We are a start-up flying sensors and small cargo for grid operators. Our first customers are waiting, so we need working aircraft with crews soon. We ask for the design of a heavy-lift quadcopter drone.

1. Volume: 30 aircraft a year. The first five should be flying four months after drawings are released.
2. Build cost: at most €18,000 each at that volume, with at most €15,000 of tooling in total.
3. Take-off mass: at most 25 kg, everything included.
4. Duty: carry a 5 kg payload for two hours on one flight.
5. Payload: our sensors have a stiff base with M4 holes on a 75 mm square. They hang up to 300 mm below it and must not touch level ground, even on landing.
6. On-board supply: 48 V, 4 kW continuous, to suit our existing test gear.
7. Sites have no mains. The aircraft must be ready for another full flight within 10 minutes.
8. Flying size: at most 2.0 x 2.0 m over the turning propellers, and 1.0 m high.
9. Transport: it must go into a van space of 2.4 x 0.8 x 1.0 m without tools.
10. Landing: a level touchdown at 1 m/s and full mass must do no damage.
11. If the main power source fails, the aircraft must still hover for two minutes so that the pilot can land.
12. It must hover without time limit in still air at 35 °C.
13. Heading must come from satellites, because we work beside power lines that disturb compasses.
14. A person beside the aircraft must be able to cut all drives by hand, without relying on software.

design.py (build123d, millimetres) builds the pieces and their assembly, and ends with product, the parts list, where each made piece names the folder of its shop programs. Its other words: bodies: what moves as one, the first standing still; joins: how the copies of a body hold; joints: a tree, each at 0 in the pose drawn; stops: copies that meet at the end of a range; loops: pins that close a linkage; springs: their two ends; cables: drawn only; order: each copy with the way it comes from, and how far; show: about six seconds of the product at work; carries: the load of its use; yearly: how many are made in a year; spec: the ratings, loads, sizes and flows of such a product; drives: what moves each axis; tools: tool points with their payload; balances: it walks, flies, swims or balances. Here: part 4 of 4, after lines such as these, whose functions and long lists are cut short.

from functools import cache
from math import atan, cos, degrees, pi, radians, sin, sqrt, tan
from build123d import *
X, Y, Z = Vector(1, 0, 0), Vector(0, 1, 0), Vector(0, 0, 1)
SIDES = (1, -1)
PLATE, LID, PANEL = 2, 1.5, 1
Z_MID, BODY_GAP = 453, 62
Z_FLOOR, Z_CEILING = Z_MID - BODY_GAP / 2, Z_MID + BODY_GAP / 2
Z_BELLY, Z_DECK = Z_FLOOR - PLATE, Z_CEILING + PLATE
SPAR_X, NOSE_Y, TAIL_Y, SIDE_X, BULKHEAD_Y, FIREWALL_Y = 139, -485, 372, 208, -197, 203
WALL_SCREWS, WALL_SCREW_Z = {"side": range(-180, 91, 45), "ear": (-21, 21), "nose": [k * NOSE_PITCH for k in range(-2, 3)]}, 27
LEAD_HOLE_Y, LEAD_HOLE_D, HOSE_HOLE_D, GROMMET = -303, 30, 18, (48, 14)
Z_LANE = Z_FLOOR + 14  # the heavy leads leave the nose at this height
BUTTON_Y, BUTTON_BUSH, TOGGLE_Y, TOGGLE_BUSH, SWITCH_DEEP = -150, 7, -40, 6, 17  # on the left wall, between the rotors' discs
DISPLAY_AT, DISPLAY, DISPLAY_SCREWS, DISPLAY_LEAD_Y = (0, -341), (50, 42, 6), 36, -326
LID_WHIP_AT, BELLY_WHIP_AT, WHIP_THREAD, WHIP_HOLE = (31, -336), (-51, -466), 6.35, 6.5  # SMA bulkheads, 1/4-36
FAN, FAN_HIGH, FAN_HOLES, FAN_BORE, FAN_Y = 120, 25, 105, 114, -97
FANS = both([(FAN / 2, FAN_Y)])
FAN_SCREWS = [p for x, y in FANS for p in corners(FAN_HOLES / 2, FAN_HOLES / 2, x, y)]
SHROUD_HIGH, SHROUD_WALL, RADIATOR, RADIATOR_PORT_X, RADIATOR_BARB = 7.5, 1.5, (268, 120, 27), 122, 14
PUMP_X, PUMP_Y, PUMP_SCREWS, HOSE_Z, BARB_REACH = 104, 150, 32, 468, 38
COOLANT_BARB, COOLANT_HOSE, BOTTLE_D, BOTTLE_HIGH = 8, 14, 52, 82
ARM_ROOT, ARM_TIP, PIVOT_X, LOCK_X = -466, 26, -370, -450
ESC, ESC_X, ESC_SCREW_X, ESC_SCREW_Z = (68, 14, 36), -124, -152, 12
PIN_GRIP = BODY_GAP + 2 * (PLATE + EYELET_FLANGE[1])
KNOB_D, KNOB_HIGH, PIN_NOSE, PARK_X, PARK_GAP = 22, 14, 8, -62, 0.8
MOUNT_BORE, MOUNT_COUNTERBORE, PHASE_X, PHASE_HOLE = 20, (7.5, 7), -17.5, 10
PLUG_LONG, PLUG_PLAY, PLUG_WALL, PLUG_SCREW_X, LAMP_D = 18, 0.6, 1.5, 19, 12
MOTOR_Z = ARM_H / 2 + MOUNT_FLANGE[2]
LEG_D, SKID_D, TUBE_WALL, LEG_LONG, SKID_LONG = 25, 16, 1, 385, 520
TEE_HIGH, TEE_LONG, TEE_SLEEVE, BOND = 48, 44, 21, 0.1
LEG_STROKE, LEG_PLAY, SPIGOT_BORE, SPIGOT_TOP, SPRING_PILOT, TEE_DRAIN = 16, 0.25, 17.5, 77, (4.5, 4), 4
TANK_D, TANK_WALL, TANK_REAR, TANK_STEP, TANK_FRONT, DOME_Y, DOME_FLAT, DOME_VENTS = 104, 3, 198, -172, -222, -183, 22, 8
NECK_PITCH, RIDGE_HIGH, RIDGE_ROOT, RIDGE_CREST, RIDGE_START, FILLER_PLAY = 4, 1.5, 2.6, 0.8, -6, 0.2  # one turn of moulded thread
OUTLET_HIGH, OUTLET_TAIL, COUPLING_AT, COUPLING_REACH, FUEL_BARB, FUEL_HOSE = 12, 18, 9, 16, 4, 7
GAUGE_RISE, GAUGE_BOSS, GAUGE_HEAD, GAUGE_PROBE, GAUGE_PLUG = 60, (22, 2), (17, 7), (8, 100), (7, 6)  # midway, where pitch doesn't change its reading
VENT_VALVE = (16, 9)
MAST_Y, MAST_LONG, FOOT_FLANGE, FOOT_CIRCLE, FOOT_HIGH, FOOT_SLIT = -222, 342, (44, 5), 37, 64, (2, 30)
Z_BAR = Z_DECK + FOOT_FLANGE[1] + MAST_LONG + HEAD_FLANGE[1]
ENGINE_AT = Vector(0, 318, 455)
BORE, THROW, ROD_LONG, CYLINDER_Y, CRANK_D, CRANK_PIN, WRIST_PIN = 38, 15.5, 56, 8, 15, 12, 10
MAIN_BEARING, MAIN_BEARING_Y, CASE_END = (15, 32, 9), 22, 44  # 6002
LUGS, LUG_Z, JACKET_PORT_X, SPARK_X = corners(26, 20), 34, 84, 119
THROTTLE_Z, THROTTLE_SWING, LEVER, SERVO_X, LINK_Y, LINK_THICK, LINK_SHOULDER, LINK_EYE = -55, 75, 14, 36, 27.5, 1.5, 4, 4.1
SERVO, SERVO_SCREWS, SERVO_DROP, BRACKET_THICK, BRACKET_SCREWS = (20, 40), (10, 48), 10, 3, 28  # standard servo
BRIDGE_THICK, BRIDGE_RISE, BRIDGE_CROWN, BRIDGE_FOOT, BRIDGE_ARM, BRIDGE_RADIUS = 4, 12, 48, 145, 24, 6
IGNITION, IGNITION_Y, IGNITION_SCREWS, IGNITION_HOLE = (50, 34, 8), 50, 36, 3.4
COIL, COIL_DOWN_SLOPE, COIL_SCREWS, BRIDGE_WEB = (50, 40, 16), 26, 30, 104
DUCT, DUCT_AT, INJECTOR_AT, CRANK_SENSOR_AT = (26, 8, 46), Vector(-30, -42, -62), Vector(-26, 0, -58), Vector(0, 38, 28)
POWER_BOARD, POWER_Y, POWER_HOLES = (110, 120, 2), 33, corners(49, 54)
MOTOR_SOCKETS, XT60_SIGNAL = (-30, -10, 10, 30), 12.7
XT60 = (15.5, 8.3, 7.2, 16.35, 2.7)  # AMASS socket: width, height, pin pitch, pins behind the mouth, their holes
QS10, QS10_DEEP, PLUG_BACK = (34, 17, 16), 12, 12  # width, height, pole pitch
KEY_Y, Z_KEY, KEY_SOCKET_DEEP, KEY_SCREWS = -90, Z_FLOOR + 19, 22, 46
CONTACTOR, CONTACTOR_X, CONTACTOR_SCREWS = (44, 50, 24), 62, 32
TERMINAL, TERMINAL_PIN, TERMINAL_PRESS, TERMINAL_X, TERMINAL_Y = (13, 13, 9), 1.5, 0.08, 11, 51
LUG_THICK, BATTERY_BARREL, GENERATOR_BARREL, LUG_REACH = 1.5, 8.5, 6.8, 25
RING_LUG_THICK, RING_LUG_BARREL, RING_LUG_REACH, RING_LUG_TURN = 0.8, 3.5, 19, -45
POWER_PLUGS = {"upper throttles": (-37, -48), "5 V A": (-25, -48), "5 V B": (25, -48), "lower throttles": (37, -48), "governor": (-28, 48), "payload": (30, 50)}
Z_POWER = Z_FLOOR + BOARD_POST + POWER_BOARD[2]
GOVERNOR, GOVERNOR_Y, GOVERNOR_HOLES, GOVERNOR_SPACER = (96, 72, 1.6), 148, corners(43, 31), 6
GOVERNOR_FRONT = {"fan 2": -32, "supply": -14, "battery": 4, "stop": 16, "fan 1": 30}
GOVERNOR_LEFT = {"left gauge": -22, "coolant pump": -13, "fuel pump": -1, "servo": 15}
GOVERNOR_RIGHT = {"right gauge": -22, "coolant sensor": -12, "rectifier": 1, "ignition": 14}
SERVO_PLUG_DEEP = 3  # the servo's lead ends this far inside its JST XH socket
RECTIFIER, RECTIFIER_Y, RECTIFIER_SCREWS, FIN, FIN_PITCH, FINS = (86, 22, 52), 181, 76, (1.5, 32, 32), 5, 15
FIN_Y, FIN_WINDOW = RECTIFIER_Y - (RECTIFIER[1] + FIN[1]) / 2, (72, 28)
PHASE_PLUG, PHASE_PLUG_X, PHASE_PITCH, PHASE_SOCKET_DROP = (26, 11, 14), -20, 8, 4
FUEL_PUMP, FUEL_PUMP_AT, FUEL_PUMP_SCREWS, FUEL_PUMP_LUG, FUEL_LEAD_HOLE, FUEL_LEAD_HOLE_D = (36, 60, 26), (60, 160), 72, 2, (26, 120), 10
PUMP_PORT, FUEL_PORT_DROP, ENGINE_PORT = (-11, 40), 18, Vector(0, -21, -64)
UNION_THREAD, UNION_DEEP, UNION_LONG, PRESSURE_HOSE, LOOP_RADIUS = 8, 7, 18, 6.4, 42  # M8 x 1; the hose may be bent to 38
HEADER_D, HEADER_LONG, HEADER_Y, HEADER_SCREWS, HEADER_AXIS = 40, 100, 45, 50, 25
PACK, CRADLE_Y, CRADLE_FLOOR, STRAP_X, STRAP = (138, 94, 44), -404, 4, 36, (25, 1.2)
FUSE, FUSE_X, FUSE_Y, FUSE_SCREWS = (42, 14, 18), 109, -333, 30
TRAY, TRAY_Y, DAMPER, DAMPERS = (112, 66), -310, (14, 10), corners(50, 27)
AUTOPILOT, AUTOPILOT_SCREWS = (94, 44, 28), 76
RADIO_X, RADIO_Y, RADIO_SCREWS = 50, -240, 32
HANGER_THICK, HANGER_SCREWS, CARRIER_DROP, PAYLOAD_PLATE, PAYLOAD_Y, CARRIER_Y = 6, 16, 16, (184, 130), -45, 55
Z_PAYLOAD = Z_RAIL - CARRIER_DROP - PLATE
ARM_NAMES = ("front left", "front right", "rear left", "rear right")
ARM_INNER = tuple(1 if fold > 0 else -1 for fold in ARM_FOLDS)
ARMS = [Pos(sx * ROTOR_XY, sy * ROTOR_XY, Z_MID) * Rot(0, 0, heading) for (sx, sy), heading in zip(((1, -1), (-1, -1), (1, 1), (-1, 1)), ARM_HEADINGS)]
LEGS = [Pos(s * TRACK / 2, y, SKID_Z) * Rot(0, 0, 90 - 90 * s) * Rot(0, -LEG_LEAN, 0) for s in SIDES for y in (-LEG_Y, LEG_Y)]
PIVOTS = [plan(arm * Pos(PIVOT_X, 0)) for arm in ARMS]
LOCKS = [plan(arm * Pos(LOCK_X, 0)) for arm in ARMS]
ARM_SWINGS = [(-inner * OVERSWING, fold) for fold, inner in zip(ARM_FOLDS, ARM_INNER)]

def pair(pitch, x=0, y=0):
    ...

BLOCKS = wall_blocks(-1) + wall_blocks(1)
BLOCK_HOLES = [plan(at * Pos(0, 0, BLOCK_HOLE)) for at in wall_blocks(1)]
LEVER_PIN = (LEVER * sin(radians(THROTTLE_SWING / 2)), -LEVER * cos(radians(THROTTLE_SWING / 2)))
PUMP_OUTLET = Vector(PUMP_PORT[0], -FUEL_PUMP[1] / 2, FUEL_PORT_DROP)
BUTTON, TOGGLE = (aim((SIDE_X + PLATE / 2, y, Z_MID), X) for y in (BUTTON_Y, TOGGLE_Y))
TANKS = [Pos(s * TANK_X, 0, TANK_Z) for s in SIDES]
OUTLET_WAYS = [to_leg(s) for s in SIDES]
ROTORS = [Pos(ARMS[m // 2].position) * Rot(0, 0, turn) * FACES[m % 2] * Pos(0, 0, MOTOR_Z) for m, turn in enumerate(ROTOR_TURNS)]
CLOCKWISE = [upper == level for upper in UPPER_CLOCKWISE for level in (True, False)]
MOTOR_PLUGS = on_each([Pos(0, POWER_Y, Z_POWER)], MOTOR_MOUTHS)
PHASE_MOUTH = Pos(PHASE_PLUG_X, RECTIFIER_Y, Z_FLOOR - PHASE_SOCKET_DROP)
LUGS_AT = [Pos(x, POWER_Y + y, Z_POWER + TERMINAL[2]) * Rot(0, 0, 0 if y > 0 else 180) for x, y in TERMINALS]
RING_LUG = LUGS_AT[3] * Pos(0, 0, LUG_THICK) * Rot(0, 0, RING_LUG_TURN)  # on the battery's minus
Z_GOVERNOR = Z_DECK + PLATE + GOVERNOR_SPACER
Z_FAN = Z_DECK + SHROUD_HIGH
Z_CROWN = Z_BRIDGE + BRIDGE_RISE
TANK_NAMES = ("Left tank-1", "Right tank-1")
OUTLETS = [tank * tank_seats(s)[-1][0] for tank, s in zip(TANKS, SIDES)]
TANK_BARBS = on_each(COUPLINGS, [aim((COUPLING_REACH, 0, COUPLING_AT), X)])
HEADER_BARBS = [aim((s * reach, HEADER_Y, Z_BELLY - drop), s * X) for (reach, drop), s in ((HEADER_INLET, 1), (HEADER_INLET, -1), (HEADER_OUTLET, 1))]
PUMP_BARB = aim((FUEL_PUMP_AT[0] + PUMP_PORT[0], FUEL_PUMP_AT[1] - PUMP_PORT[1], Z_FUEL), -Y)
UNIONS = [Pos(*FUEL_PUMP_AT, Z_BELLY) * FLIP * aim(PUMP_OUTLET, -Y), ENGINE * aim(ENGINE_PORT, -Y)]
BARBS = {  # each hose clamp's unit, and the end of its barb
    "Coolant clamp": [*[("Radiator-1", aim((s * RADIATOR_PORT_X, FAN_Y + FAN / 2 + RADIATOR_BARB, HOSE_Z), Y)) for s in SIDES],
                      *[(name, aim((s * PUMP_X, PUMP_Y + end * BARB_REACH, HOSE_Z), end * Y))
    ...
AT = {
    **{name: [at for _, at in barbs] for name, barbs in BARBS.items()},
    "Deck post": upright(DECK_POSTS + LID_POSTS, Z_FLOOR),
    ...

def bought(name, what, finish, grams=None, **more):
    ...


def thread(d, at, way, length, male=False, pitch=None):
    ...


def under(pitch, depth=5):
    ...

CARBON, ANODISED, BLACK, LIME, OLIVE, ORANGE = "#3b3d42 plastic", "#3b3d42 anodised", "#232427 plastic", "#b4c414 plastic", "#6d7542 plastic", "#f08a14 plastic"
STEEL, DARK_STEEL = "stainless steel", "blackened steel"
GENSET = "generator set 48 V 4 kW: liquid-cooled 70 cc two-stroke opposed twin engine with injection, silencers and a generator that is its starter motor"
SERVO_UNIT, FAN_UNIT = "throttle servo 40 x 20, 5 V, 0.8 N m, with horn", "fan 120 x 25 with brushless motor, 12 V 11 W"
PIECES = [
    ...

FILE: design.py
    bought("Motor plug", "XT60i cable plug, 60 A with signal pin", "yellow plastic", 4),
    bought("Main socket", "QS10 two-pole panel socket, 180 A, 300 A peak", BLACK, 24, threads=[thread(3, (x, -PLATE, QS10[1] / 2), -Y, 5) for x, _ in pair(KEY_SCREWS)]),
    bought("Main plug", "QS10 anti-spark two-pole loop key, 180 A, 300 A peak", "red plastic", 24),
    bought("Bus terminal", "press-fit board terminal M6, 25 pins, 250 A", "brass", 11, threads=[thread(6, (0, 0, TERMINAL[2]), -Z, TERMINAL[2] - 1)]),
    bought("Cable lug", "tube cable lug 16 mm2 (6 AWG), M6, tinned copper", "copper", 5),
    bought("Generator lug", "tube cable lug 10 mm2 (8 AWG), M6, tinned copper", "copper", 4),
    bought("Contactor lug", "crimp ring terminal 0.5 to 1 mm2, M6, tinned copper", "copper", 0.8),
    bought("Phase plug", "keyed, latching three-pole cable plug, 100 A", BLACK, 14),
    bought("Rectifier", "three-phase MOSFET bridge 100 V 150 A on its heat sink: starter and regulating rectifier with current limit, over-voltage trip at 54 V",
           "aluminium", 260, threads=under(RECTIFIER_SCREWS)),
    bought("Ignition module", "twin ignition and injection module 12 V 10 W", "#8d979c plastic", 70, threads=under(IGNITION_SCREWS)),
    bought("Ignition coil", "ignition coil 12 V, potted", BLACK, 45, threads=under(COIL_SCREWS)),
    bought("Crankcase", GENSET, "aluminium", 1150, material="aluminium",
           threads=[thread(5, (x, y, LUG_Z), -Z, 11) for x, y in LUGS] + [thread(4, (x, CASE_END, 0), -Y, 9) for x, _ in pair(BRACKET_SCREWS)]
           + [thread(UNION_THREAD, ENGINE_PORT, Y, UNION_DEEP, pitch=1)]),
    bought("Crankshaft", GENSET, "steel", 420, material="alloy steel 42CrMo4"),
    bought("Main bearing", GENSET, STEEL, 30),
    bought("Connecting rod", GENSET, "steel", 30),
    bought("Piston", GENSET, "aluminium", 50),
    bought("Generator stator", GENSET, "copper", 600),
    bought("Generator rotor", GENSET, ANODISED, 420),
    bought("Silencer", GENSET, STEEL, 120),
    bought("Air filter", GENSET, BLACK, 30),
    bought("Throttle valve", GENSET, "brass", 10, threads=[thread(3, (LEVER_PIN[0], LINK_Y - 0.25, LEVER_PIN[1]), -Y, 3)]),
    bought("Servo case", SERVO_UNIT, BLACK, 52),
    bought("Servo horn", SERVO_UNIT, "aluminium", 4, threads=[thread(3, (LEVER_PIN[0], LINK_Y + LINK_THICK + 0.25, LEVER_PIN[1]), Y, 3)]),
    bought("Fan frame", FAN_UNIT, BLACK, 85),
    bought("Fan impeller", FAN_UNIT, BLACK, 45),
    bought("Fan guard", "wire finger guard for a 120 mm fan", DARK_STEEL, 25),
    bought("Radiator", "aluminium radiator for two 120 mm fans, with bleed screws", BLACK, 300, material="aluminium",
           threads=[thread(4, (x, y - FAN_Y, 0), -Z, 6) for x, y in FAN_SCREWS]),
    bought("Coolant pump", "coolant pump 12 V 8 W", BLACK, 90, threads=under(PUMP_SCREWS)),
    bought("Header bottle", "coolant header bottle 70 ml with pressure cap", "white plastic", 35, threads=under(PUMP_SCREWS)),
    bought("Fuel pump", "fuel pump 12 V 6 W, 3 bar, with filter and regulator", BLACK, 80, threads=[thread(UNION_THREAD, PUMP_OUTLET, Y, UNION_DEEP, pitch=1)]),
]


def copies(name, count=None):
    return [f"{name}-{k + 1}" for k in range(count or len(AT[name]))]


def share(name, each, k):
    """The k-th limb's copies of a piece, of which every limb has so many."""
    return [f"{name}-{k * each + i + 1}" for i in range(each)]


def put(names, way, travel):
    return {"put": [names] if isinstance(names, str) else names, "from": tuple(way), "travel": travel}


def drive_in(name, travel=25, each=None, k=0):
    """Steps that bring copies in along their own z, those of one direction together."""
    ways = {}
    for copy in share(name, each, k) if each else copies(name):
        way = Plane(AT[name][int(copy.rpartition("-")[2]) - 1]).z_dir
        ways.setdefault(tuple(round(v, 6) + 0 for v in way), []).append(copy)
    return [put(names, way, travel) for way, names in ways.items()]


def group(name, steps, way, travel):
    return [{"group": name, "steps": steps}, put("@" + name, way, travel)]


def clamps_on(host):
    return [put(f"{name}-{i + 1}", Plane(at).z_dir, 8) for name, barbs in BARBS.items() for i, (on, at) in enumerate(barbs) if on == host]


def motor_copies(m):
    return [f"Motor base-{m + 1}", f"Motor stator-{m + 1}", *share("Motor bearing", 2, m)]


def plug_of(k):
    return f"{'Front' if k < 2 else 'Rear'} tip plug-{k % 2 + 1}"


def propeller_of(m):
    return f"{'Clockwise' if CLOCKWISE[m] else 'Counter'} propeller-{m // 2 + 1}"


def arm_steps(k):
    out = Plane(ARMS[k]).x_dir
    steps = [{"put": [f"Arm tube-{k + 1}"]}, put(f"Crush sleeve-{k + 1}", -Z, 70),
             *group(f"lock sleeve {k + 1}", [{"put": [f"Lock sleeve-{k + 1}"]}, *drive_in("Lock cushion", 8, 2, k)], -Z, 70),
             put(share("Speed controller", 2, k), out, 200), *drive_in("Controller screw", 15, 4, k), *drive_in("Arm grommet", 10, 1, k)]
    for m, way in ((2 * k, Z), (2 * k + 1, -Z)):
        steps += group(f"motor {m + 1}", [{"put": [f"Motor mount-{m + 1}"]}, put([*motor_copies(m), f"Motor bell-{m + 1}"], way, 20),
                                          *drive_in("Motor screw", 25, 4, m)], way, 25)
    steps += drive_in("Mount screw", 15, 4, k)
    steps += group(f"tip {k + 1}", [{"put": [plug_of(k)]}, *drive_in("Plug insert", 10, 2, k), *drive_in("Lamp", 20, 1, k)], out, 25) + drive_in("Plug screw", 15, 2, k)
    return group(ARM_NAMES[k] + " arm", steps, out, 160)


def gear_steps(g):
    """The legs are bolted first, so that they hold the tees in line on the skid while the epoxy cures. The skid is pushed up against the springs for the pins."""
    up = Plane(LEGS[2 * g]).z_dir
    skid = [{"put": [f"Skid-{g + 1}"]}, put(f"Skid tee-{2 * g + 1}", -Y, 190), put(f"Skid tee-{2 * g + 2}", Y, 190), *drive_in("Skid cap", 40, 2, g),
            *drive_in("Leg spring", 70, 2, g), *drive_in("Spring piston", 25, 2, g)]
    return [put(share("Leg", 2, g), -up, 55), *drive_in("Leg bolt", 45, 2, g), *drive_in("Leg nut", 15, 2, g), *group(f"skid {g + 1}", skid, -up, 55),
            *drive_in("Leg pin", 30, 2, g)]


def wall_steps(name, steps, screws, first):
    """An outer wall gets its blocks aside, and then drops into the belly's slots."""
    numbers = [first + level * len(BLOCK_HOLES) + i + 1 for level in (0, 1) for i in range(screws)]
    inward = Plane(BLOCKS[first]).z_dir
    return group(name, [*steps, put([f"Wall block-{n}" for n in numbers], inward, 15), put([f"Wall screw-{n}" for n in numbers], -inward, 15)], Z, 70)


def outer_walls():
    side, ear, nose = (len(screws) for screws in WALL_SCREWS.values())
    switches = [put(["Arming button-1", "Stop switch-1", "Main socket-1"], -X, 25), put(["Button nut-1", "Switch nut-1"], X, 20), *drive_in("Key screw")]
    return [*wall_steps("switch wall", [{"put": ["Switch wall-1"]}, *switches], side, 0), *wall_steps("side wall", [{"put": ["Side wall-1"]}], side, side),
            *[step for n in (0, 1) for step in wall_steps(f"ear wall {n + 1}", [{"put": [f"Ear wall-{n + 1}"]}], ear, 2 * side + n * ear)],
            *wall_steps("nose", [{"put": ["Nose frame-1"]}, put("Nose panel-1", Y, 10)], nose, 2 * (side + ear))]


def tank_steps(g):
    steps = [{"put": [TANK_NAMES[g]]}, *drive_in("Outlet insert", 15, 1, g), *drive_in("Tank insert", 20, 5, g), *drive_in("Fuel outlet", 25, 1, g),
             *drive_in("Gauge boss", 15, 1, g), *drive_in("Fuel gauge", GAUGE_PROBE[1] + 5, 1, g), put(f"Tank dome-{g + 1}", -Y, 60), *drive_in("Dome screw", 25, 1, g),
             {**put(f"Filler cap-{g + 1}", Z, 3 * NECK_PITCH), "lead": NECK_PITCH, "at": tuple(AT["Filler cap"][g].position)}]
    return [put([f"Tank saddle-{g + 1}", f"Sliding saddle-{g + 1}"], -OUTLET_WAYS[g], 20), *group(f"tank {g + 1}", steps, -OUTLET_WAYS[g], 30),
            put([f"Clamp cap-{g + 1}", f"Sliding cap-{g + 1}"], OUTLET_WAYS[g], 20), *drive_in("Slide washer", 10, 4, g), *drive_in("Clamp screw", 55, 4, g),
            *group(f"coupling {g + 1}", [{"put": [f"Fuel coupling-{g + 1}"]}, *clamps_on(f"Fuel coupling-{g + 1}")], OUTLET_WAYS[g], 15)]


CRANK_PARTS = ["Crankshaft-1", "Generator rotor-1"]
GENSET_PARTS = ["Crankcase-1", *CRANK_PARTS, *copies("Main bearing", 2), *copies("Connecting rod", 2), *copies("Piston", 2), "Generator stator-1",
                *copies("Silencer", 2), "Air filter-1", "Throttle valve-1"]
ORDER = [
    {"put": ["Bottom deck-1"]}, *drive_in("Eyelet", 10, 8, 0), *drive_in("Deck nut"), *drive_in("Belly grommet", 10), put(copies("Leg pad"), -Z, 10),
    *[step for n, s in zip((1, 2), SIDES) for step in group(f"spar {n}", [{"put": [f"Spar-{n}"]}, put(f"Side panel-{n}", -s * X, 10),
                                                                         *drive_in("Panel grommet", 10, 1, n - 1)], Z, 20)],
    *group("bulkhead", [{"put": ["Bulkhead-1"]}, *drive_in("Bulkhead grommet", 10)], Z, 70),
    *[step for k, name in enumerate(("Cross rib", "Firewall")) for step in group(name.lower(), [{"put": [name + "-1"]}, *drive_in("Hose grommet", 10, 2, k)], Z, 70)],
    put(copies("Deck post") + copies("Engine post") + copies("Board post") + copies("Damper"), Z, 70), put(copies("Leg post"), Z, 70),
    put(copies("Leg socket"), -Z, 20), *drive_in("Socket screw", 70), *outer_walls(),
    *drive_in("Belly screw"), *drive_in("Pad screw"), *drive_in("Engine post washer"), *drive_in("Engine post bolt"),
    *drive_in("Board post screw"), *drive_in("Damper screw", 25, 4, 0),
    put(["Rectifier-1", "Contactor-1", "Modem-1", "Receiver-1", "Battery cradle-1", "Battery fuse-1"], Z, 70),
    *[step for name, way in (("Coolant pump", Z), ("Header bottle", Z), ("Header tank", -Z), ("Fuel pump", -Z))
      for step in group(name.lower(), [{"put": [name + "-1"]}, *clamps_on(name + "-1")], way, 70)],
    put("Telemetry whip-1", -Z, 30), *drive_in("Unit screw"), *drive_in("Header screw"), *drive_in("Whip nut", 15, 1, 0), *drive_in("Cradle screw"),
    *group("payload mount", [
        {"put": ["Payload plate-1"]}, put(copies("Rail carrier", 4), Z, 20), *drive_in("Carrier screw"), put(copies("Payload rail", 2), -Y, 420),
        put(share("Rail hanger", 2, 0), -Y, 130), put(share("Rail hanger", 2, 1), Y, 50), *drive_in("Rail screw", 15), *drive_in("Rail plug", 15)], -Z, 30),
    *drive_in("Hanger screw"), *gear_steps(0), *gear_steps(1),
    *group("power board", [{"put": ["Power board-1"]}, put(copies("Motor socket", 8) + copies("Bus terminal"), Z, 15)], Z, 70), *drive_in("Board screw"),
    *[put(f"Motor plug-{i + 1}", Plane(at).y_dir, 10) for i, at in enumerate(MOTOR_PLUGS)],
    *[{"put": [copy], "path": [tuple(Z * 20), tuple(Plane(at).y_dir * -LUG_REACH / 2), tuple(Z * 70)]}
      for name in ("Generator lug", "Cable lug") for copy, at in zip(copies(name), AT[name])], put("Contactor lug-1", Z, 70), *drive_in("Lug screw"),
    *group("autopilot", [{"put": ["Avionics tray-1"]}, put("Flight controller-1", Z, 20), *drive_in("Autopilot screw")], Z, 70), *drive_in("Damper screw", 25, 4, 1),
    put("Battery pack-1", Z, 70), {"put": copies("Battery strap", 2), "in_place": "wound"}, put("Pack plug-1", X, 15),
    *group("top deck", [
        {"put": ["Top deck-1"]}, *drive_in("Eyelet", 10, 8, 1), put(copies("Cover post") + ["Mast foot-1", "Fan shroud-1"], Z, 20),
        *drive_in("Cover post screw"), put("Mast post-1", -Z, 20), *drive_in("Foot screw"), put("Radiator-1", -Z, 20),
        *clamps_on("Radiator-1"), *[put([f"Fan frame-{n}", f"Fan impeller-{n}"], Z, 20) for n in (1, 2)], *drive_in("Fan guard"), *drive_in("Fan screw", 50)], Z, 70),
    *drive_in("Deck screw"), *drive_in("Post bolt"),
    *group("bay lid", [{"put": ["Bay lid-1"]}, *drive_in("Governor nut", 10), *drive_in("Governor spacer", 10), put("Governor board-1", Z, 20),
                       *drive_in("Governor screw")], Z, 40),
    *drive_in("Bay screw"), *[step for k in range(4) for step in arm_steps(k)],
    *drive_in("Pivot bolt", 85), *drive_in("Pivot washer"), *drive_in("Pivot nut"), *drive_in("Lock pin", 85), *drive_in("Isolator"),
    *group("generator set", [
        {"put": GENSET_PARTS}, *clamps_on("Crankcase-1"), put("Throttle link-1", Y, 30), *drive_in("Link screw", 10, 1, 0),
        *group("servo", [{"put": ["Servo bracket-1"]}, put(["Servo case-1", "Servo horn-1"], -Y, 40), *drive_in("Servo screw", 10)], Y, 40),
        *drive_in("Bracket screw"), *drive_in("Link screw", 10, 1, 1),
        *drive_in("Engine hanger"), *group("bridge", [{"put": ["Engine bridge-1"]}, put("Ignition module-1", Z, 15), *drive_in("Ignition coil", 10),
                *drive_in("Ignition screw")], Z, 30), *drive_in("Engine bolt", 60)], Z, 220),
    *drive_in("Bridge screw"), put("Phase plug-1", -Z, 15),
    *[{"put": [copy], "path": [tuple(Plane(at).z_dir * 2 * UNION_DEEP), tuple(-Z * 60)]} for copy, at in zip(copies("Fuel union"), UNIONS)], *tank_steps(0), *tank_steps(1),
    *group("nose lid", [{"put": ["Nose lid-1"]}, put(["Display-1", "Control whip-1"], Z, 15), *drive_in("Display screw"), *drive_in("Whip nut", 15, 1, 1)], Z, 80),
    *drive_in("Lid screw"),
    put("Cover-1", Z, 80), *drive_in("Cover screw"), put("Mast collar-1", Z, 35),
    *group("mast", [{"put": ["Mast-1"]}, put("Mast head-1", Z, 20), put("Antenna bar-1", Z, 15), put("Mast grommet-1", Z, 25), *drive_in("Head standoff"),
                    *drive_in("Satellite antenna"), *drive_in("Antenna screw")], Z, 70),
    *drive_in("Mast latch"), *drive_in("Collar screw", 40),
    *[step for m, way in enumerate((Z, -Z) * 4) for step in (put(propeller_of(m), way, 20), put(f"Propeller washer-{m + 1}", way, 15))], *drive_in("Propeller screw", 30),
    put("Main plug-1", X, 20),
]

ROTOR_NAMES = [f"{name} {level} rotor" for name in ARM_NAMES for level in ("upper", "lower")]
ARM_PARTS = {"Arm tube": 1, "Crush sleeve": 1, "Lock sleeve": 1, "Lock cushion": 2, "Speed controller": 2, "Controller screw": 4, "Motor mount": 2, "Mount screw": 4,
             "Motor screw": 8, "Motor base": 2, "Motor stator": 2, "Motor bearing": 4, "Plug insert": 2, "Plug screw": 2, "Lamp": 1, "Arm grommet": 1}
SKID_NAMES = ("left skid", "right skid")

BODIES = {
    "airframe": ["Bottom deck-1"],
    **{f"{name} arm": [plug_of(k), *[copy for part, each in ARM_PARTS.items() for copy in share(part, each, k)]] for k, name in enumerate(ARM_NAMES)},
    **{f"{name} lock": [f"Lock pin-{k + 1}"] for k, name in enumerate(ARM_NAMES)},
    **{name: [f"Motor bell-{m + 1}", propeller_of(m), f"Propeller washer-{m + 1}", *share("Propeller screw", 4, m)] for m, name in enumerate(ROTOR_NAMES)},
    **{name: [f"Skid-{g + 1}", *[copy for part in ("Skid tee", "Skid cap", "Leg spring") for copy in share(part, 2, g)]] for g, name in enumerate(SKID_NAMES)},
    **{f"fan {n}": [f"Fan impeller-{n}"] for n in (1, 2)},
    **{f"filler {n}": [f"Filler cap-{n}"] for n in (1, 2)},
    "crank": CRANK_PARTS,
    **{f"rod {n}": [f"Connecting rod-{n}"] for n in (1, 2)},
    **{f"piston {n}": [f"Piston-{n}"] for n in (1, 2)},
    "servo horn": ["Servo horn-1", "Link screw-2"],
    "throttle link": ["Throttle link-1"],
    "throttle valve": ["Throttle valve-1", "Link screw-1"],
}


def hinge(name, on, moves, at, axis, **more):
    return {"name": name, "type": "hinge", "on": on, "moves": moves, "at": tuple(at), "axis": tuple(axis), **more}


PIN_DRAWN = PIN_GRIP + PIN_NOSE + 1
THROTTLE_AT = ENGINE_AT + Vector(0, LINK_Y, THROTTLE_Z)
THROTTLE_PIN = THROTTLE_AT + Vector(LEVER_PIN[0], 0, LEVER_PIN[1])
JOINTS = [
    *[{"name": f"{name} lock", "type": "slide", "on": "airframe", "moves": f"{name} lock", "at": (*at, Z_DECK), "axis": tuple(Z), "range": (0, PIN_DRAWN), "comes_out": True}
      for name, at in zip(ARM_NAMES, LOCKS)],
    *[hinge(f"{name} fold", "airframe", f"{name} arm", (*at, Z_MID), Z, range=sorted(swing), after={f"{name} lock": PIN_DRAWN})
      for name, at, swing in zip(ARM_NAMES, PIVOTS, ARM_SWINGS)],
    *[{"name": name, "type": "slide", "on": "airframe", "moves": name, "at": tuple((leg * Pos(0, 0, TEE_HIGH)).position), "axis": tuple(Plane(leg).z_dir),
       "range": (0, LEG_STROKE)} for name, leg in zip(SKID_NAMES, LEGS[::2])],
    *[hinge(name, f"{ARM_NAMES[m // 2]} arm", name, ROTORS[m].position, -Z if CLOCKWISE[m] else Z) for m, name in enumerate(ROTOR_NAMES)],
    *[{"name": f"filler {n + 1}", "type": "screw", "on": "airframe", "moves": f"filler {n + 1}", "at": tuple(at.position), "axis": tuple(Z), "pitch": NECK_PITCH,
       "range": (0, 900), "comes_out": True}
      for n, at in enumerate(AT["Filler cap"])],
    *[hinge(f"fan {n + 1}", "airframe", f"fan {n + 1}", (*at, Z_FAN), -Z) for n, at in enumerate(FANS)],
    hinge("crank", "airframe", "crank", ENGINE_AT, Y),
    *[hinge(f"big end {n}", "crank", f"rod {n}", ENGINE_AT + s * Vector(THROW, CYLINDER_Y, 0), Y) for n, s in zip((1, 2), SIDES)],
    *[{"name": f"piston {n}", "type": "slide", "on": "airframe", "moves": f"piston {n}", "at": tuple(ENGINE_AT + s * Vector(THROW + ROD_LONG, CYLINDER_Y, 0)),
       "axis": tuple(-s * X), "range": (0, 2 * THROW)}
      for n, s in zip((1, 2), SIDES)],
    hinge("throttle", "airframe", "servo horn", THROTTLE_AT + X * SERVO_X, Y, range=(0, THROTTLE_SWING)),
    hinge("throttle link", "servo horn", "throttle link", THROTTLE_PIN + X * SERVO_X, Y),
    hinge("throttle valve", "airframe", "throttle valve", THROTTLE_AT, Y),
]
JOINS = [
    *[[nut, "Bottom deck-1", "press"] for nut in copies("Deck nut")],
    *[[nut, "Bay lid-1", "press"] for nut in copies("Governor nut")],
    *[[pad, "Bottom deck-1", "glue"] for pad in copies("Leg pad")],  # epoxy, cured under the sockets' screws
    *[[name, "Bottom deck-1", "glue"] for name in (*copies("Spar", 2), "Bulkhead-1", "Cross rib-1", "Firewall-1")],  # epoxy, cured with the top deck laid on dry as their jig
    ["Nose panel-1", "Nose frame-1", "glue"], *[[f"Side panel-{n}", f"Spar-{n}", "glue"] for n in (1, 2)],
    *[[eyelet, deck, "glue"] for k, deck in enumerate(("Bottom deck-1", "Top deck-1")) for eyelet in share("Eyelet", 8, k)],
    *[[f"{name}-{k + 1}", f"Arm tube-{k + 1}", "press"] for k in range(4) for name in ("Crush sleeve", "Lock sleeve")],
    *[[f"Rail plug-{n}", f"Payload rail-{n}", "press"] for n in (1, 2)],
    *[[insert, plug_of(k), "press"] for k in range(4) for insert in share("Plug insert", 2, k)],  # knurled and melted in
    *[[f"Lamp-{k + 1}", plug_of(k), "glue"] for k in range(4)],  # sealant
    *[[f"Skid tee-{k + 1}", f"Skid-{k // 2 + 1}", "glue"] for k in range(4)],  # epoxy
    *[[f"Leg pin-{k + 1}", f"{name}-{k + 1}", "press"] for k in range(4) for name in ("Leg", "Spring piston")],
    *[[f"Skid cap-{k + 1}", f"Skid-{k // 2 + 1}", "press"] for k in range(4)],
    *[[insert, tank, "press"] for g, tank in enumerate(TANK_NAMES) for insert in share("Tank insert", 5, g)],  # melted in
    *[[f"{name}-{g + 1}", tank, "weld"] for g, tank in enumerate(TANK_NAMES) for name in ("Outlet insert", "Gauge boss")],  # spun in; each tank is then tried with air under water
    *[[f"Fuel coupling-{n}", f"Fuel outlet-{n}", "press"] for n in (1, 2)],  # on its O-ring; the latch isn't drawn
    *[[socket, "Power board-1", "solder"] for socket in copies("Motor socket", 8)],
    *[[terminal, "Power board-1", "press"] for terminal in copies("Bus terminal")],
    *[[f"Motor plug-{n}", f"Motor socket-{n}", "press"] for n in range(1, 9)],  # all plugs hold by their sprung contacts and pull out by hand
    ["Main plug-1", "Main socket-1", "press"], ["Pack plug-1", "Battery pack-1", "press"], ["Phase plug-1", "Rectifier-1", "press"],
    *[[f"{name}-{i + 1}", host, "clamp"] for name, barbs in BARBS.items() for i, (host, _) in enumerate(barbs)],  # each with its hose's end under it
    *[[strap, "Battery cradle-1", "tie"] for strap in copies("Battery strap", 2)],
    ["Mast head-1", "Mast-1", "glue"], ["Mast grommet-1", "Mast head-1", "press"], ["Mast collar-1", "Mast foot-1", "clamp"],
]


def laid(d, points, body="airframe", frame=Location()):
    """Points and directions along a line of corners, each rounded to three and a half diameters."""
    points = [(frame * Pos(p)).position for p in map(Vector, points)]
    ways = [(b - a).normalized() for a, b in zip(points, points[1:])]
    stations = [(points[0], ways[0])]
    for corner, before, after in zip(points[1:], ways, ways[1:]):
        back = 3.5 * d * tan(radians(before.get_angle(after)) / 2)
        stations += [(corner - before * back, before), (corner + after * back, after)]
    stations.append((points[-1], ways[-1]))
    return [[body, tuple(p), tuple(way)] for (p, way), (last, _) in zip(stations, [(points[0] + X * 9, 0), *stations]) if (p - last).length > 0.5]


def cable(d, points, finish="black rubber", **where):
    return {"d": d, "finish": finish, "through": laid(d, points, **where)}


def arm_cables(k):
    """An arm's two supply leads, its two motor leads and its lamp's lead. A front pair lies free as far as the bulkhead: its square corner
    behind the side panel gives the 30 mm that folding draws out. A rear pair's bow keeps its length."""
    where, inner, s = {"body": ARM_NAMES[k] + " arm", "frame": ARMS[k]}, ARM_INNER[k], 1 if ARMS[k].position.X > 0 else -1
    inboard, outboard, plug_x, plug_z = ESC_X - ESC[0] / 2, ESC_X + ESC[0] / 2, POWER_BOARD[0] / 2 + PLUG_BACK, Z_POWER + XT60[1] / 2
    leads = [cable(2, [(outboard, 12, -8), (-20, 12, -8), (0, 0, 0), (ARM_TIP + PLUG_LONG - 12, 0, 0)], **where)]
    for h in SIDES:
        z = Z_MID + 8 * h
        in_arm = [(inboard, 11.5 * h, 14 * h), (inboard - 9, 11.5 * h, 14 * h), (-200, 14 * inner, 24 * h), (-335, 14 * inner, 24 * h), (-366, 13 * inner, 8 * h),
                  (-388, 13 * inner, 8 * h), (-402, 25 * inner, 8 * h)]
        if k < 2:
            x, y = s * FRONT_LANES[h > 0], POWER_Y + MOTOR_SOCKETS[h > 0]
            in_body = [(s * 142, LEAD_HOLE_Y, z), (x, LEAD_HOLE_Y, z), (x, -262, z), (x, -215, Z_LANE), (x, -180, Z_LANE), (x, -150, Z_LANE - 6), (x, -65, Z_LANE - 6),
                       (x, -35, plug_z), (x, y, plug_z), (s * plug_x, y, plug_z)]
        else:
            x, y = s * REAR_LANES[h > 0], POWER_Y + MOTOR_SOCKETS[2 + (h > 0)]
            in_body = [(x, 175, z), (x, 160, z), (x, 100, plug_z), (x, y, plug_z), (s * plug_x, y, plug_z)]
        leads.append({"d": 6, "finish": "black rubber", "through": laid(6, in_arm, **where) + laid(6, in_body)})
        leads.append(cable(7, [(outboard, 11 * h, 7 * h), (-78, 11 * h, 7 * h), (-50, 0, 7 * h), (PHASE_X, 0, 7 * h), (PHASE_X, 0, MOTOR_Z * h)], **where))
    return leads


def fuel_line(g):
    s, start, up, inlet = SIDES[g], TANK_BARBS[g].position, Plane(LEGS[2 * g]).z_dir, HEADER_BARBS[g].position
    top = start + up * 55 - Y * 26
    return cable(FUEL_HOSE, [start, start + up * 12, top, top + up * 50, (s * 140, 146, inlet.Z), (s * 112, 112, inlet.Z), (s * 112, HEADER_Y, inlet.Z), inlet])


def pick_up(g):
    """The weighted membrane hose along a tank's floor. It draws wherever it is wet, and closes where it is dry."""
    floor, barb = TANKS[g].position - Z * (TANK_D / 2 - TANK_WALL - 3.5), OUTLETS[g].position - OUTLET_WAYS[g] * OUTLET_TAIL
    return cable(6, [barb, barb - OUTLET_WAYS[g] * 26, floor + Y * 100, floor - Y * 160])


def pressure_line():
    """Braided PTFE with swaged ends. It hangs in one full turn, which takes up the engine's shaking."""
    start, end = ((at * Pos(0, 0, UNION_LONG)).position for at in UNIONS)
    drift, stations = Vector(end.X - start.X, 0, end.Z - start.Z) / 4, [(start, Y)]
    for k in range(5):
        out, way = (v.rotate(Axis.X, -90 * k) for v in (Z, Y))
        stations.append((start + Y * 5 + (out - Z) * LOOP_RADIUS + drift * k, (way * LOOP_RADIUS * pi / 2 + drift * (0 < k < 4)).normalized()))
    return {"d": PRESSURE_HOSE, "finish": STEEL, "through": [["airframe", tuple(p), tuple(way)] for p, way in (*stations, (end, Y))]}


def gauge_lead(g):
    """From the governor through the service hatch, the spar and the belly's side window, down the front leg and to a gauge's plug."""
    s, socket = SIDES[g], (GOVERNOR_LEFT["left gauge"], GOVERNOR_RIGHT["right gauge"])[g]
    inside = [(s * x, y, z) for x, y, z in ((80, -14, Z_LEADS), (80, -14, 446), (170, -14, 446), (170, -14, 407), (170, -70, 407))]
    on_leg = [(LEGS[2 * g] * Pos(0, 0, up)).position + Y * (LEG_D / 2 + 2) for up in (355, 325)]
    to_plug = [(AT["Fuel gauge"][g] * Pos(0, 0, GAUGE_HEAD[1] + GAUGE_PLUG[1] + out)).position for out in (14, 0)]
    return cable(3, [*from_governor(s, socket, 80), *inside, *on_leg, *to_plug])


def engine_point(x, y, z):
    return ENGINE_AT + Vector(x, y, z)


def from_governor(s, y, x, deep=0):
    """The start of a lead that leaves the governor's side and dives through the slot beside it."""
    return [(s * (GOVERNOR[0] / 2 - deep), GOVERNOR_Y + y, Z_LEADS), (s * x, GOVERNOR_Y + y, Z_LEADS)]


def to_governor(name):
    return [(GOVERNOR_FRONT[name], GOVERNOR_Y - GOVERNOR[1] / 2, Z_LEADS)]


def power_plug(name, z=Z_POWER + 8):
    return POWER_PLUGS[name][0], POWER_Y + POWER_PLUGS[name][1], z


Z_LEADS, Z_FIREWALL_LEADS = Z_GOVERNOR + 4, Z_MID + 22
AUTOPILOT_BACK = TRAY_Y + AUTOPILOT[1] / 2
IGNITION_AT = Vector(0, ENGINE_AT.Y + IGNITION_Y, Z_CROWN + BRIDGE_THICK + IGNITION[2] / 2)
LEAD_COLOURS, HOT_LEAD = ("red rubber", "black rubber"), "#3a4650 silicone"
FRONT_LANES, REAR_LANES, RETURN_LANE = (91, 98), (163.5, 154.5), 120.5
AVIONICS_LANES = {"upper throttles": -18, "5 V A": -14, "5 V B": 14, "lower throttles": 18}
GENERATOR_PLUS, BATTERY_PLUS, GENERATOR_MINUS, BATTERY_MINUS = ((at * Pos(0, LUG_REACH, barrel / 2 + 0.5)).position
                                                                for at, barrel in zip(LUGS_AT, (GENERATOR_BARREL, BATTERY_BARREL) * 2))
RING_LUG_END, RING_LUG_BEND = ((RING_LUG * Pos(0, RING_LUG_REACH + out, RING_LUG_BARREL / 2 + 0.2)).position for out in (0, 14))
Z_LOOPS = Z_CEILING - 11
PACK_PLUS, PACK_MINUS = (Vector(PACK[0] / 2 + PLUG_BACK, CRADLE_Y + s * QS10[2] / 2, Z_LANE) for s in SIDES)
KEY_OUT, KEY_IN = (Vector(SIDE_X + PLATE / 2 - KEY_SOCKET_DEEP, KEY_Y + s * QS10[2] / 2, Z_KEY) for s in SIDES)
SUMP, PUMP_INLET = HEADER_BARBS[2].position, PUMP_BARB.position
DUCT_END, PHASE_END = ENGINE_AT + DUCT_AT, PHASE_MOUTH.position - Z * PHASE_PLUG[2]

# Supply rails
#   48 V bus, 200 A peak (eight motors at 25 A), fed at the power board's four bolted terminals:
#     Generator, 83 A: three 8 AWG phase leads - phase plug - rectifier - 8 AWG pair. The rectifier limits its current, and shorts the phases within
#       a millisecond when the bus passes 54 V or its RUN line drops, so a load dump doesn't wait for the throttle.
#       A full pack stands at 50.4 V, and the suppressors begin at 56.7. The pair ends in 10 mm2 lugs, the battery's in 16 mm2 ones.
#       Till then suppressors hold the bus to 72 V; converters bear 75, capacitors and diodes 100.
#     Battery, 120 A in a burst and 200 A for a minute with the engine out: pack plug - 150 A fuse - loop key in the left wall - contactor, all 6 AWG.
#       The contactor feeds its own gate and control loop from its input terminal and a 20 AWG lead to the battery's minus on the power board.
#       The pack reports its current and temperature to the governor, which lowers the rectifier's voltage to keep the charge under 9 A (2 C).
#     Each motor's socket has a 30 A fuse, the payload's a 5 A one.
#   12 V engine, 1.8 A of 4, and 12 V cooling, 2.5 A of 4: two converters on the power board - governor lead - governor board, which switches
#     ignition and fuel pump from the first, coolant pump and fans from the second, and makes its own 5 V for chip and servo. The second backs the first up.
#   5 V A and B, 1 A of 4 each: two converters on the power board, each with its own latching plug and lead to the flight controller.
# Stopping
#   The stop switch cuts the drives without software: one pole opens the contactor; the other drops RUN, which feeds ignition, fuel pump and the rectifier's enable.
#   Pulling the loop key parts the battery for refuelling, folding and carrying. The arming button inhibits the throttle lines at the flight controller.
# Loads and inputs
#   Each rotor motor (25 A peak): a 60 A controller in its arm; three 16 AWG phases in one sleeve; 14 AWG pair and throttle wire to its XT60i socket.
#   No brake, no encoder. The lamp hangs on the controller's 5 V.
#   Ignition module: crank sensor, both coils and the injector; it sends the engine's speed to the governor.
#   Throttle servo, rectifier (start, voltage), coolant sensor, both fuel gauges (5 V) and the header tank's low-level switch: governor board.
#   Antennas, display, modem and receiver: flight controller. The upper and the lower rotors' throttle lines have a latching plug and a lead each.
# Leads are tied to the posts that they pass; ties, and the small plugs on the boards and units, aren't drawn
CABLES = [
    *[lead for k in range(4) for lead in arm_cables(k)],
    # The phases hang in a slack loop under the belly, where a hand reaches their plug
    *[cable(6.5, [DUCT_END + X * x, DUCT_END + X * x - Z * 24, (PHASE_END.X + x, PHASE_END.Y, DUCT_END.Z - 24), PHASE_END + X * x], HOT_LEAD)
      for x in (-PHASE_PITCH, 0, PHASE_PITCH)],
    *[cable(6.5, [lug, lug + Y * 12, (lug.X, FIN_Y - 8, HOSE_Z - 2), (lug.X, RECTIFIER_Y - RECTIFIER[1] / 2, HOSE_Z - 2)], colour)
      for lug, colour in zip((GENERATOR_PLUS, GENERATOR_MINUS), LEAD_COLOURS)],
    # Battery: plus - fuse - loop key - contactor - board, and minus back
    *[cable(8, points, LEAD_COLOURS[0]) for points in (
        [PACK_PLUS, (FUSE_X, PACK_PLUS.Y, Z_LANE), (FUSE_X, FUSE_Y - FUSE[0] / 2, Z_LANE)],
        [(FUSE_X, FUSE_Y + FUSE[0] / 2, Z_LANE), (FUSE_X, -150, Z_LANE), (FUSE_X, KEY_IN.Y, Z_KEY), KEY_IN],
        [KEY_OUT, (CONTACTOR_X + CONTACTOR[0] / 2, KEY_OUT.Y, Z_KEY)],
        [(CONTACTOR_X - CONTACTOR[0] / 2, KEY_OUT.Y, Z_KEY), (BATTERY_PLUS.X, KEY_OUT.Y, BATTERY_PLUS.Z), BATTERY_PLUS])],
    cable(8, [PACK_MINUS, (RETURN_LANE, PACK_MINUS.Y, Z_LANE), (RETURN_LANE, -190, Z_LANE), (RETURN_LANE, -140, BATTERY_MINUS.Z + 3),
              (BATTERY_MINUS.X, -140, BATTERY_MINUS.Z), BATTERY_MINUS]),
    cable(3, [(-PACK[0] / 2, CRADLE_Y, Z_LANE + 8), (-FUSE_X, CRADLE_Y, Z_LANE + 8), (-FUSE_X, -340, Z_LANE), (-FUSE_X, -150, Z_LANE), (-FUSE_X, -110, 448), (-50, -30, 450),
              (-20, 30, 465), (GOVERNOR_FRONT["battery"], 80, Z_LEADS), *to_governor("battery")]),
    *[cable(3, [(x, AUTOPILOT_BACK, Z_MID), (x, -150, Z_MID), (POWER_PLUGS[name][0], -60, Z_MID), power_plug(name, Z_MID), power_plug(name)])
      for name, x in AVIONICS_LANES.items()],
    cable(4, [power_plug("governor"), power_plug("governor", Z_LEADS), (GOVERNOR_FRONT["supply"], 98, Z_LEADS), *to_governor("supply")]),
    *[cable(3, [(GOVERNOR_FRONT[name], FAN_Y + FAN / 2, Z_LEADS + 6), (GOVERNOR_FRONT[name], 90, Z_LEADS), *to_governor(name)]) for name in ("fan 1", "fan 2")],
    cable(3, [TOGGLE.position + Vector(-SWITCH_DEEP, 2, 0), (80, TOGGLE_Y + 2, Z_MID), (50, 10, 465), (GOVERNOR_FRONT["stop"], 80, Z_LEADS), *to_governor("stop")]),
    cable(3, [TOGGLE.position + Vector(-SWITCH_DEEP, -2, 0), (120, TOGGLE_Y - 2, Z_MID), (CONTACTOR_X, TOGGLE_Y - 2, Z_KEY), (CONTACTOR_X, KEY_OUT.Y + CONTACTOR[1] / 2, Z_KEY)]),
    cable(2, [RING_LUG_END, RING_LUG_BEND, (RING_LUG_BEND.X, RING_LUG_BEND.Y, Z_FLOOR + 7), (CONTACTOR_X - 12, RING_LUG_BEND.Y, Z_FLOOR + 7),
              (CONTACTOR_X - 12, KEY_OUT.Y + CONTACTOR[1] / 2, Z_FLOOR + 7)]),  # the contactor's minus
    cable(3, [BUTTON.position - X * SWITCH_DEEP, (175, BUTTON_Y, Z_MID), (155, -170, Z_MID + 5), (18, -170, Z_MID + 5), (18, AUTOPILOT_BACK, Z_MID + 5)]),
    *[cable(3, [(s * 38, RADIO_Y - long / 2, 430), (s * 38, RADIO_Y - long / 2 - 6, 430), (s * 38, AUTOPILOT_BACK + 7, 443), (s * 38, AUTOPILOT_BACK, 443)]) for s,
      long in zip(SIDES, (28, 36))],
    # The lid's two leads lie in loose loops: it lifts 200 mm, and a hand then reaches the plug in the flight controller's side and the whip's SMA nut
    cable(3, [(0, DISPLAY_LEAD_Y, Z_DECK + LID), *[(x, y, Z_LOOPS) for x, y in ((0, DISPLAY_LEAD_Y), (-110, DISPLAY_LEAD_Y), (-110, -300), (-20, -300), (-20, -274), (-64, -274))],
              (-64, -274, 450), (-64, TRAY_Y, 450), (-AUTOPILOT[0] / 2, TRAY_Y, 450)]),
    cable(2, [(*LID_WHIP_AT, Z_DECK + LID - 8),
              *[(x, y, Z_LOOPS - 2) for x, y in (LID_WHIP_AT, (110, LID_WHIP_AT[1]), (110, -312), (20, -312), (20, -288), (68, -288), (68, RADIO_Y))],
              (68, RADIO_Y, Z_FLOOR + 12)]),
    cable(2, [(*BELLY_WHIP_AT, Z_BELLY + 8), (*BELLY_WHIP_AT, 466), (-66, -459, 466), (-82, -459, 466), (-82, -300, 466), (-72, RADIO_Y, 466),
              (-72, RADIO_Y, Z_FLOOR + 14)]),
    *[cable(3, [(s * 42, MAST_Y + 17, Z_BAR + 8), (s * 1.6, MAST_Y, Z_BAR + 15), (s * 1.6, MAST_Y, Z_MID), (s * 1.6, AUTOPILOT_BACK, Z_MID)]) for s in SIDES],
    cable(3, [*from_governor(1, GOVERNOR_LEFT["coolant pump"], 64), (64, GOVERNOR_Y + GOVERNOR_LEFT["coolant pump"], 436), (PUMP_X - 21, PUMP_Y - 14, 436)]),
    cable(3, [*from_governor(1, GOVERNOR_LEFT["fuel pump"], 64), (64, GOVERNOR_Y + GOVERNOR_LEFT["fuel pump"], 460), (*FUEL_LEAD_HOLE, 460), (*FUEL_LEAD_HOLE, 405),
              (FUEL_PUMP_AT[0] - FUEL_PUMP[0] / 2, 138, 405)]),
    cable(3, [(46, FUEL_PUMP_AT[1] - FUEL_PUMP[1] / 2, 410), (46, 112, 410), (10, 90, 404), (10, HEADER_Y + HEADER_D / 2 - 1, 402)]),
    cable(3, [*from_governor(1, GOVERNOR_LEFT["servo"], 64, SERVO_PLUG_DEEP), (64, GOVERNOR_Y + GOVERNOR_LEFT["servo"], Z_FIREWALL_LEADS), (64, 235, Z_FIREWALL_LEADS),
              (64, 270, 498), engine_point(62, 58, 43), engine_point(62, 58, -65), engine_point(SERVO_X + SERVO[0] / 2, 58, -65)], HOT_LEAD),
    cable(3, [*from_governor(-1, GOVERNOR_RIGHT["coolant sensor"], 70), (-70, GOVERNOR_Y + GOVERNOR_RIGHT["coolant sensor"], Z_FIREWALL_LEADS),
              (-70, 235, Z_FIREWALL_LEADS), (-74, 265, 490), engine_point(-88, -30, 33), engine_point(-88, -CYLINDER_Y - 5, 33)], HOT_LEAD),
    cable(3, [*from_governor(-1, GOVERNOR_RIGHT["rectifier"], 64), (-64, GOVERNOR_Y + GOVERNOR_RIGHT["rectifier"], Z_MID), (-64, RECTIFIER_Y, Z_MID),
              (-RECTIFIER[0] / 2, RECTIFIER_Y, Z_MID)]),
    cable(3, [*from_governor(-1, GOVERNOR_RIGHT["ignition"], 64), (-64, GOVERNOR_Y + GOVERNOR_RIGHT["ignition"], Z_FIREWALL_LEADS), (-64, 230, Z_FIREWALL_LEADS),
              (-62, 265, 503), (-62, 385, 503), (-45, 404, 520),
              IGNITION_AT + Vector(-10, 36, 0), IGNITION_AT + Vector(-10, IGNITION[1] / 2, 0)]),
    # Ignition module: crank sensor, injector, coils; each coil to its plug
    cable(3, [IGNITION_AT + Vector(IGNITION[0] / 2, -8, 0), IGNITION_AT + Vector(40, -8, 0), ENGINE_AT + CRANK_SENSOR_AT + Vector(40, 4, 14),
              ENGINE_AT + CRANK_SENSOR_AT + Z * 14, ENGINE_AT + CRANK_SENSOR_AT], HOT_LEAD),
    cable(3, [IGNITION_AT + Vector(-IGNITION[0] / 2, -8, 0), IGNITION_AT + Vector(-40, -8, 0), engine_point(-40, IGNITION_Y - 8, INJECTOR_AT.Z),
              engine_point(-40, 0, INJECTOR_AT.Z), ENGINE_AT + INJECTOR_AT], HOT_LEAD),
    *[cable(3, [IGNITION_AT + Vector(s * IGNITION[0] / 2, 6, 0), IGNITION_AT + Vector(s * 50, 10, 0), (s * 88, 386, 520), (s * 88, 360, 512),
                (s * 88, ENGINE_AT.Y + COIL[1] / 2, 512)]) for s in SIDES],
    *[cable(4, [engine_point(s * 97.5, s * CYLINDER_Y, 58), engine_point(s * SPARK_X, s * CYLINDER_Y, 55), engine_point(s * SPARK_X, s * CYLINDER_Y, 15)], HOT_LEAD)
      for s in SIDES],
    # Hoses are listed as cables, from the end of one barb to the end of the next
    # Coolant, 8 x 14 silicone: radiator - pump - left jacket - right jacket - header bottle - radiator
    *[cable(COOLANT_HOSE, [(s * RADIATOR_PORT_X, FAN_Y + FAN / 2 + RADIATOR_BARB, HOSE_Z), (s * RADIATOR_PORT_X, 0, HOSE_Z), (s * PUMP_X, 70, HOSE_Z),
                           (s * PUMP_X, PUMP_Y - BARB_REACH, HOSE_Z)]) for s in SIDES],
    *[cable(COOLANT_HOSE, [(s * PUMP_X, PUMP_Y + BARB_REACH, HOSE_Z), (s * PUMP_X, 220, HOSE_Z), (s * JACKET_PORT_X, 260, HOSE_Z),
                           (s * JACKET_PORT_X, ENGINE_AT.Y - 45, HOSE_Z)], HOT_LEAD) for s in SIDES],
    cable(COOLANT_HOSE, [(x, ENGINE_AT.Y + y, HOSE_Z) for x, y in ((JACKET_PORT_X, 45), (JACKET_PORT_X, 94), (-JACKET_PORT_X, 94), (-JACKET_PORT_X, 45))], "#a9bcc9 silicone"),
    # Fuel, 4 x 7 FKM: each tank's pick-up - shut-off coupling - check valve - header tank - pump and filter - pressure line - injector
    # The check valves stop the tanks from siphoning; a dry pick-up closes, so the other tank feeds. The gauges warn first. With both tanks dry the pump
    # draws air through the pick-ups, the header's level falls, and its switch warns with 88 ml left: 90 seconds at 0.94 ml/s. It is bled after that
    pick_up(0), pick_up(1), fuel_line(0), fuel_line(1), gauge_lead(0), gauge_lead(1),
    cable(FUEL_HOSE, [SUMP, (PUMP_INLET.X, SUMP.Y, SUMP.Z), (PUMP_INLET.X, SUMP.Y + 35, SUMP.Z), PUMP_INLET - Y * 12, PUMP_INLET]),
    pressure_line(),
]


def spinning(turns, seconds, **more):
    return {"move": {**{name: 360 * turns for name in ROTOR_NAMES}, "crank": 720 * turns + 720, "fan 1": 360 * turns + 360, "fan 2": 360 * turns + 360, **more},
            "seconds": seconds, "steady": True}


product = {
    "name": "Heavy-lift petrol-electric coaxial quadcopter",
    "yearly": 30,
    "pieces": {name: entry for piece in PIECES for name, entry in piece.items()},
    "bodies": BODIES,
    "joins": JOINS,
    "joints": JOINTS,
    "stops": [*[{"joint": f"{name} fold", "at": at, "between": [f"Arm tube-{k + 1}", post_name]} for k, name in enumerate(ARM_NAMES)
                for at, post_name in zip(ARM_SWINGS[k], share("Deck post", 2, k))],
              *[{"joint": name, "at": at, "between": [f"{part}-{2 * g + 1}", f"Skid tee-{2 * g + 1}"]} for g, name in enumerate(SKID_NAMES)
                for at, part in ((0, "Leg pin"), (LEG_STROKE, "Leg"))]],
    "springs": [{"copy": f"Leg spring-{k + 1}", "from": [SKID_NAMES[k // 2], tuple(AT["Leg spring"][k].position)],
                 "to": ["airframe", tuple(AT["Spring piston"][k].position)]} for k in range(4)],
    "loops": [*[{"between": [f"rod {n}", f"piston {n}"], "at": tuple(ENGINE_AT + s * Vector(THROW + ROD_LONG, CYLINDER_Y, 0)), "axis": tuple(Y)} for n,
                s in zip((1, 2), SIDES)],
              {"between": ["throttle link", "throttle valve"], "at": tuple(THROTTLE_PIN), "axis": tuple(Y)}],
    "drives": [
        *[{"joint": name, "by": [f"Motor base-{m + 1}", f"Motor bell-{m + 1}"], "rated": 1.6, "peak": 2.4, "speed": 24000} for m,
          name in enumerate(ROTOR_NAMES)],  # 0.095 N m/A at 17 and 25 A; 4000 rpm at most, 3200 with the propeller at peak torque
        *[{"joint": f"fan {n}", "by": [f"Fan frame-{n}", f"Fan impeller-{n}"], "rated": 0.015, "peak": 0.02, "speed": 25000} for n in (1, 2)],
        # The generator turns the crank only to start it; in flight the pistons drive, and the generator takes this torque
        {"joint": "crank", "by": ["Generator stator-1", "Generator rotor-1"], "rated": 4.7, "peak": 5.3, "speed": 54000},
        {"joint": "throttle", "by": ["Servo case-1", "Servo horn-1"], "rated": 0.5, "peak": 0.8, "speed": 400},
    ],
    "tools": [{"on": "Payload plate-1", "at": (0, PAYLOAD_Y, Z_PAYLOAD), "payload_kg": 5}],
    "balances": True,
    "carries": [{"on": ["Payload plate-1"], "newtons": 49}],
    "cables": CABLES,
    "order": ORDER,
    "show": [spinning(0, 1), spinning(1, 1.2, throttle=25), spinning(8, 2.6, throttle=THROTTLE_SWING), spinning(10, 1.4, throttle=0)],
    "spec": {
        # In carbon: 25 kg at take-off, less 4 kg of fuel and 5 kg of payload. Aluminium and phenolic add 2.4 kg, so within 25 kg this one lifts 6.6 kg
        # of fuel and payload together: the full payload with 1.6 kg of fuel, or 2.6 kg with 4
        "grams": 16000,
        "volts": 48, "watts": 4000,
        "hot": {"Crankcase-1": 95, "Silencer-1": 350, "Silencer-2": 350},
        "flows": [{"of": "petrol", "bar": 0, "in": tuple(cap.position - Z * 2 * VENT_VALVE[1]), "out": tuple((barb * Pos(0, 0, -1)).position), "bore": 1.8}
                  for cap, barb in zip(AT["Filler cap"], TANK_BARBS)],
    },
}
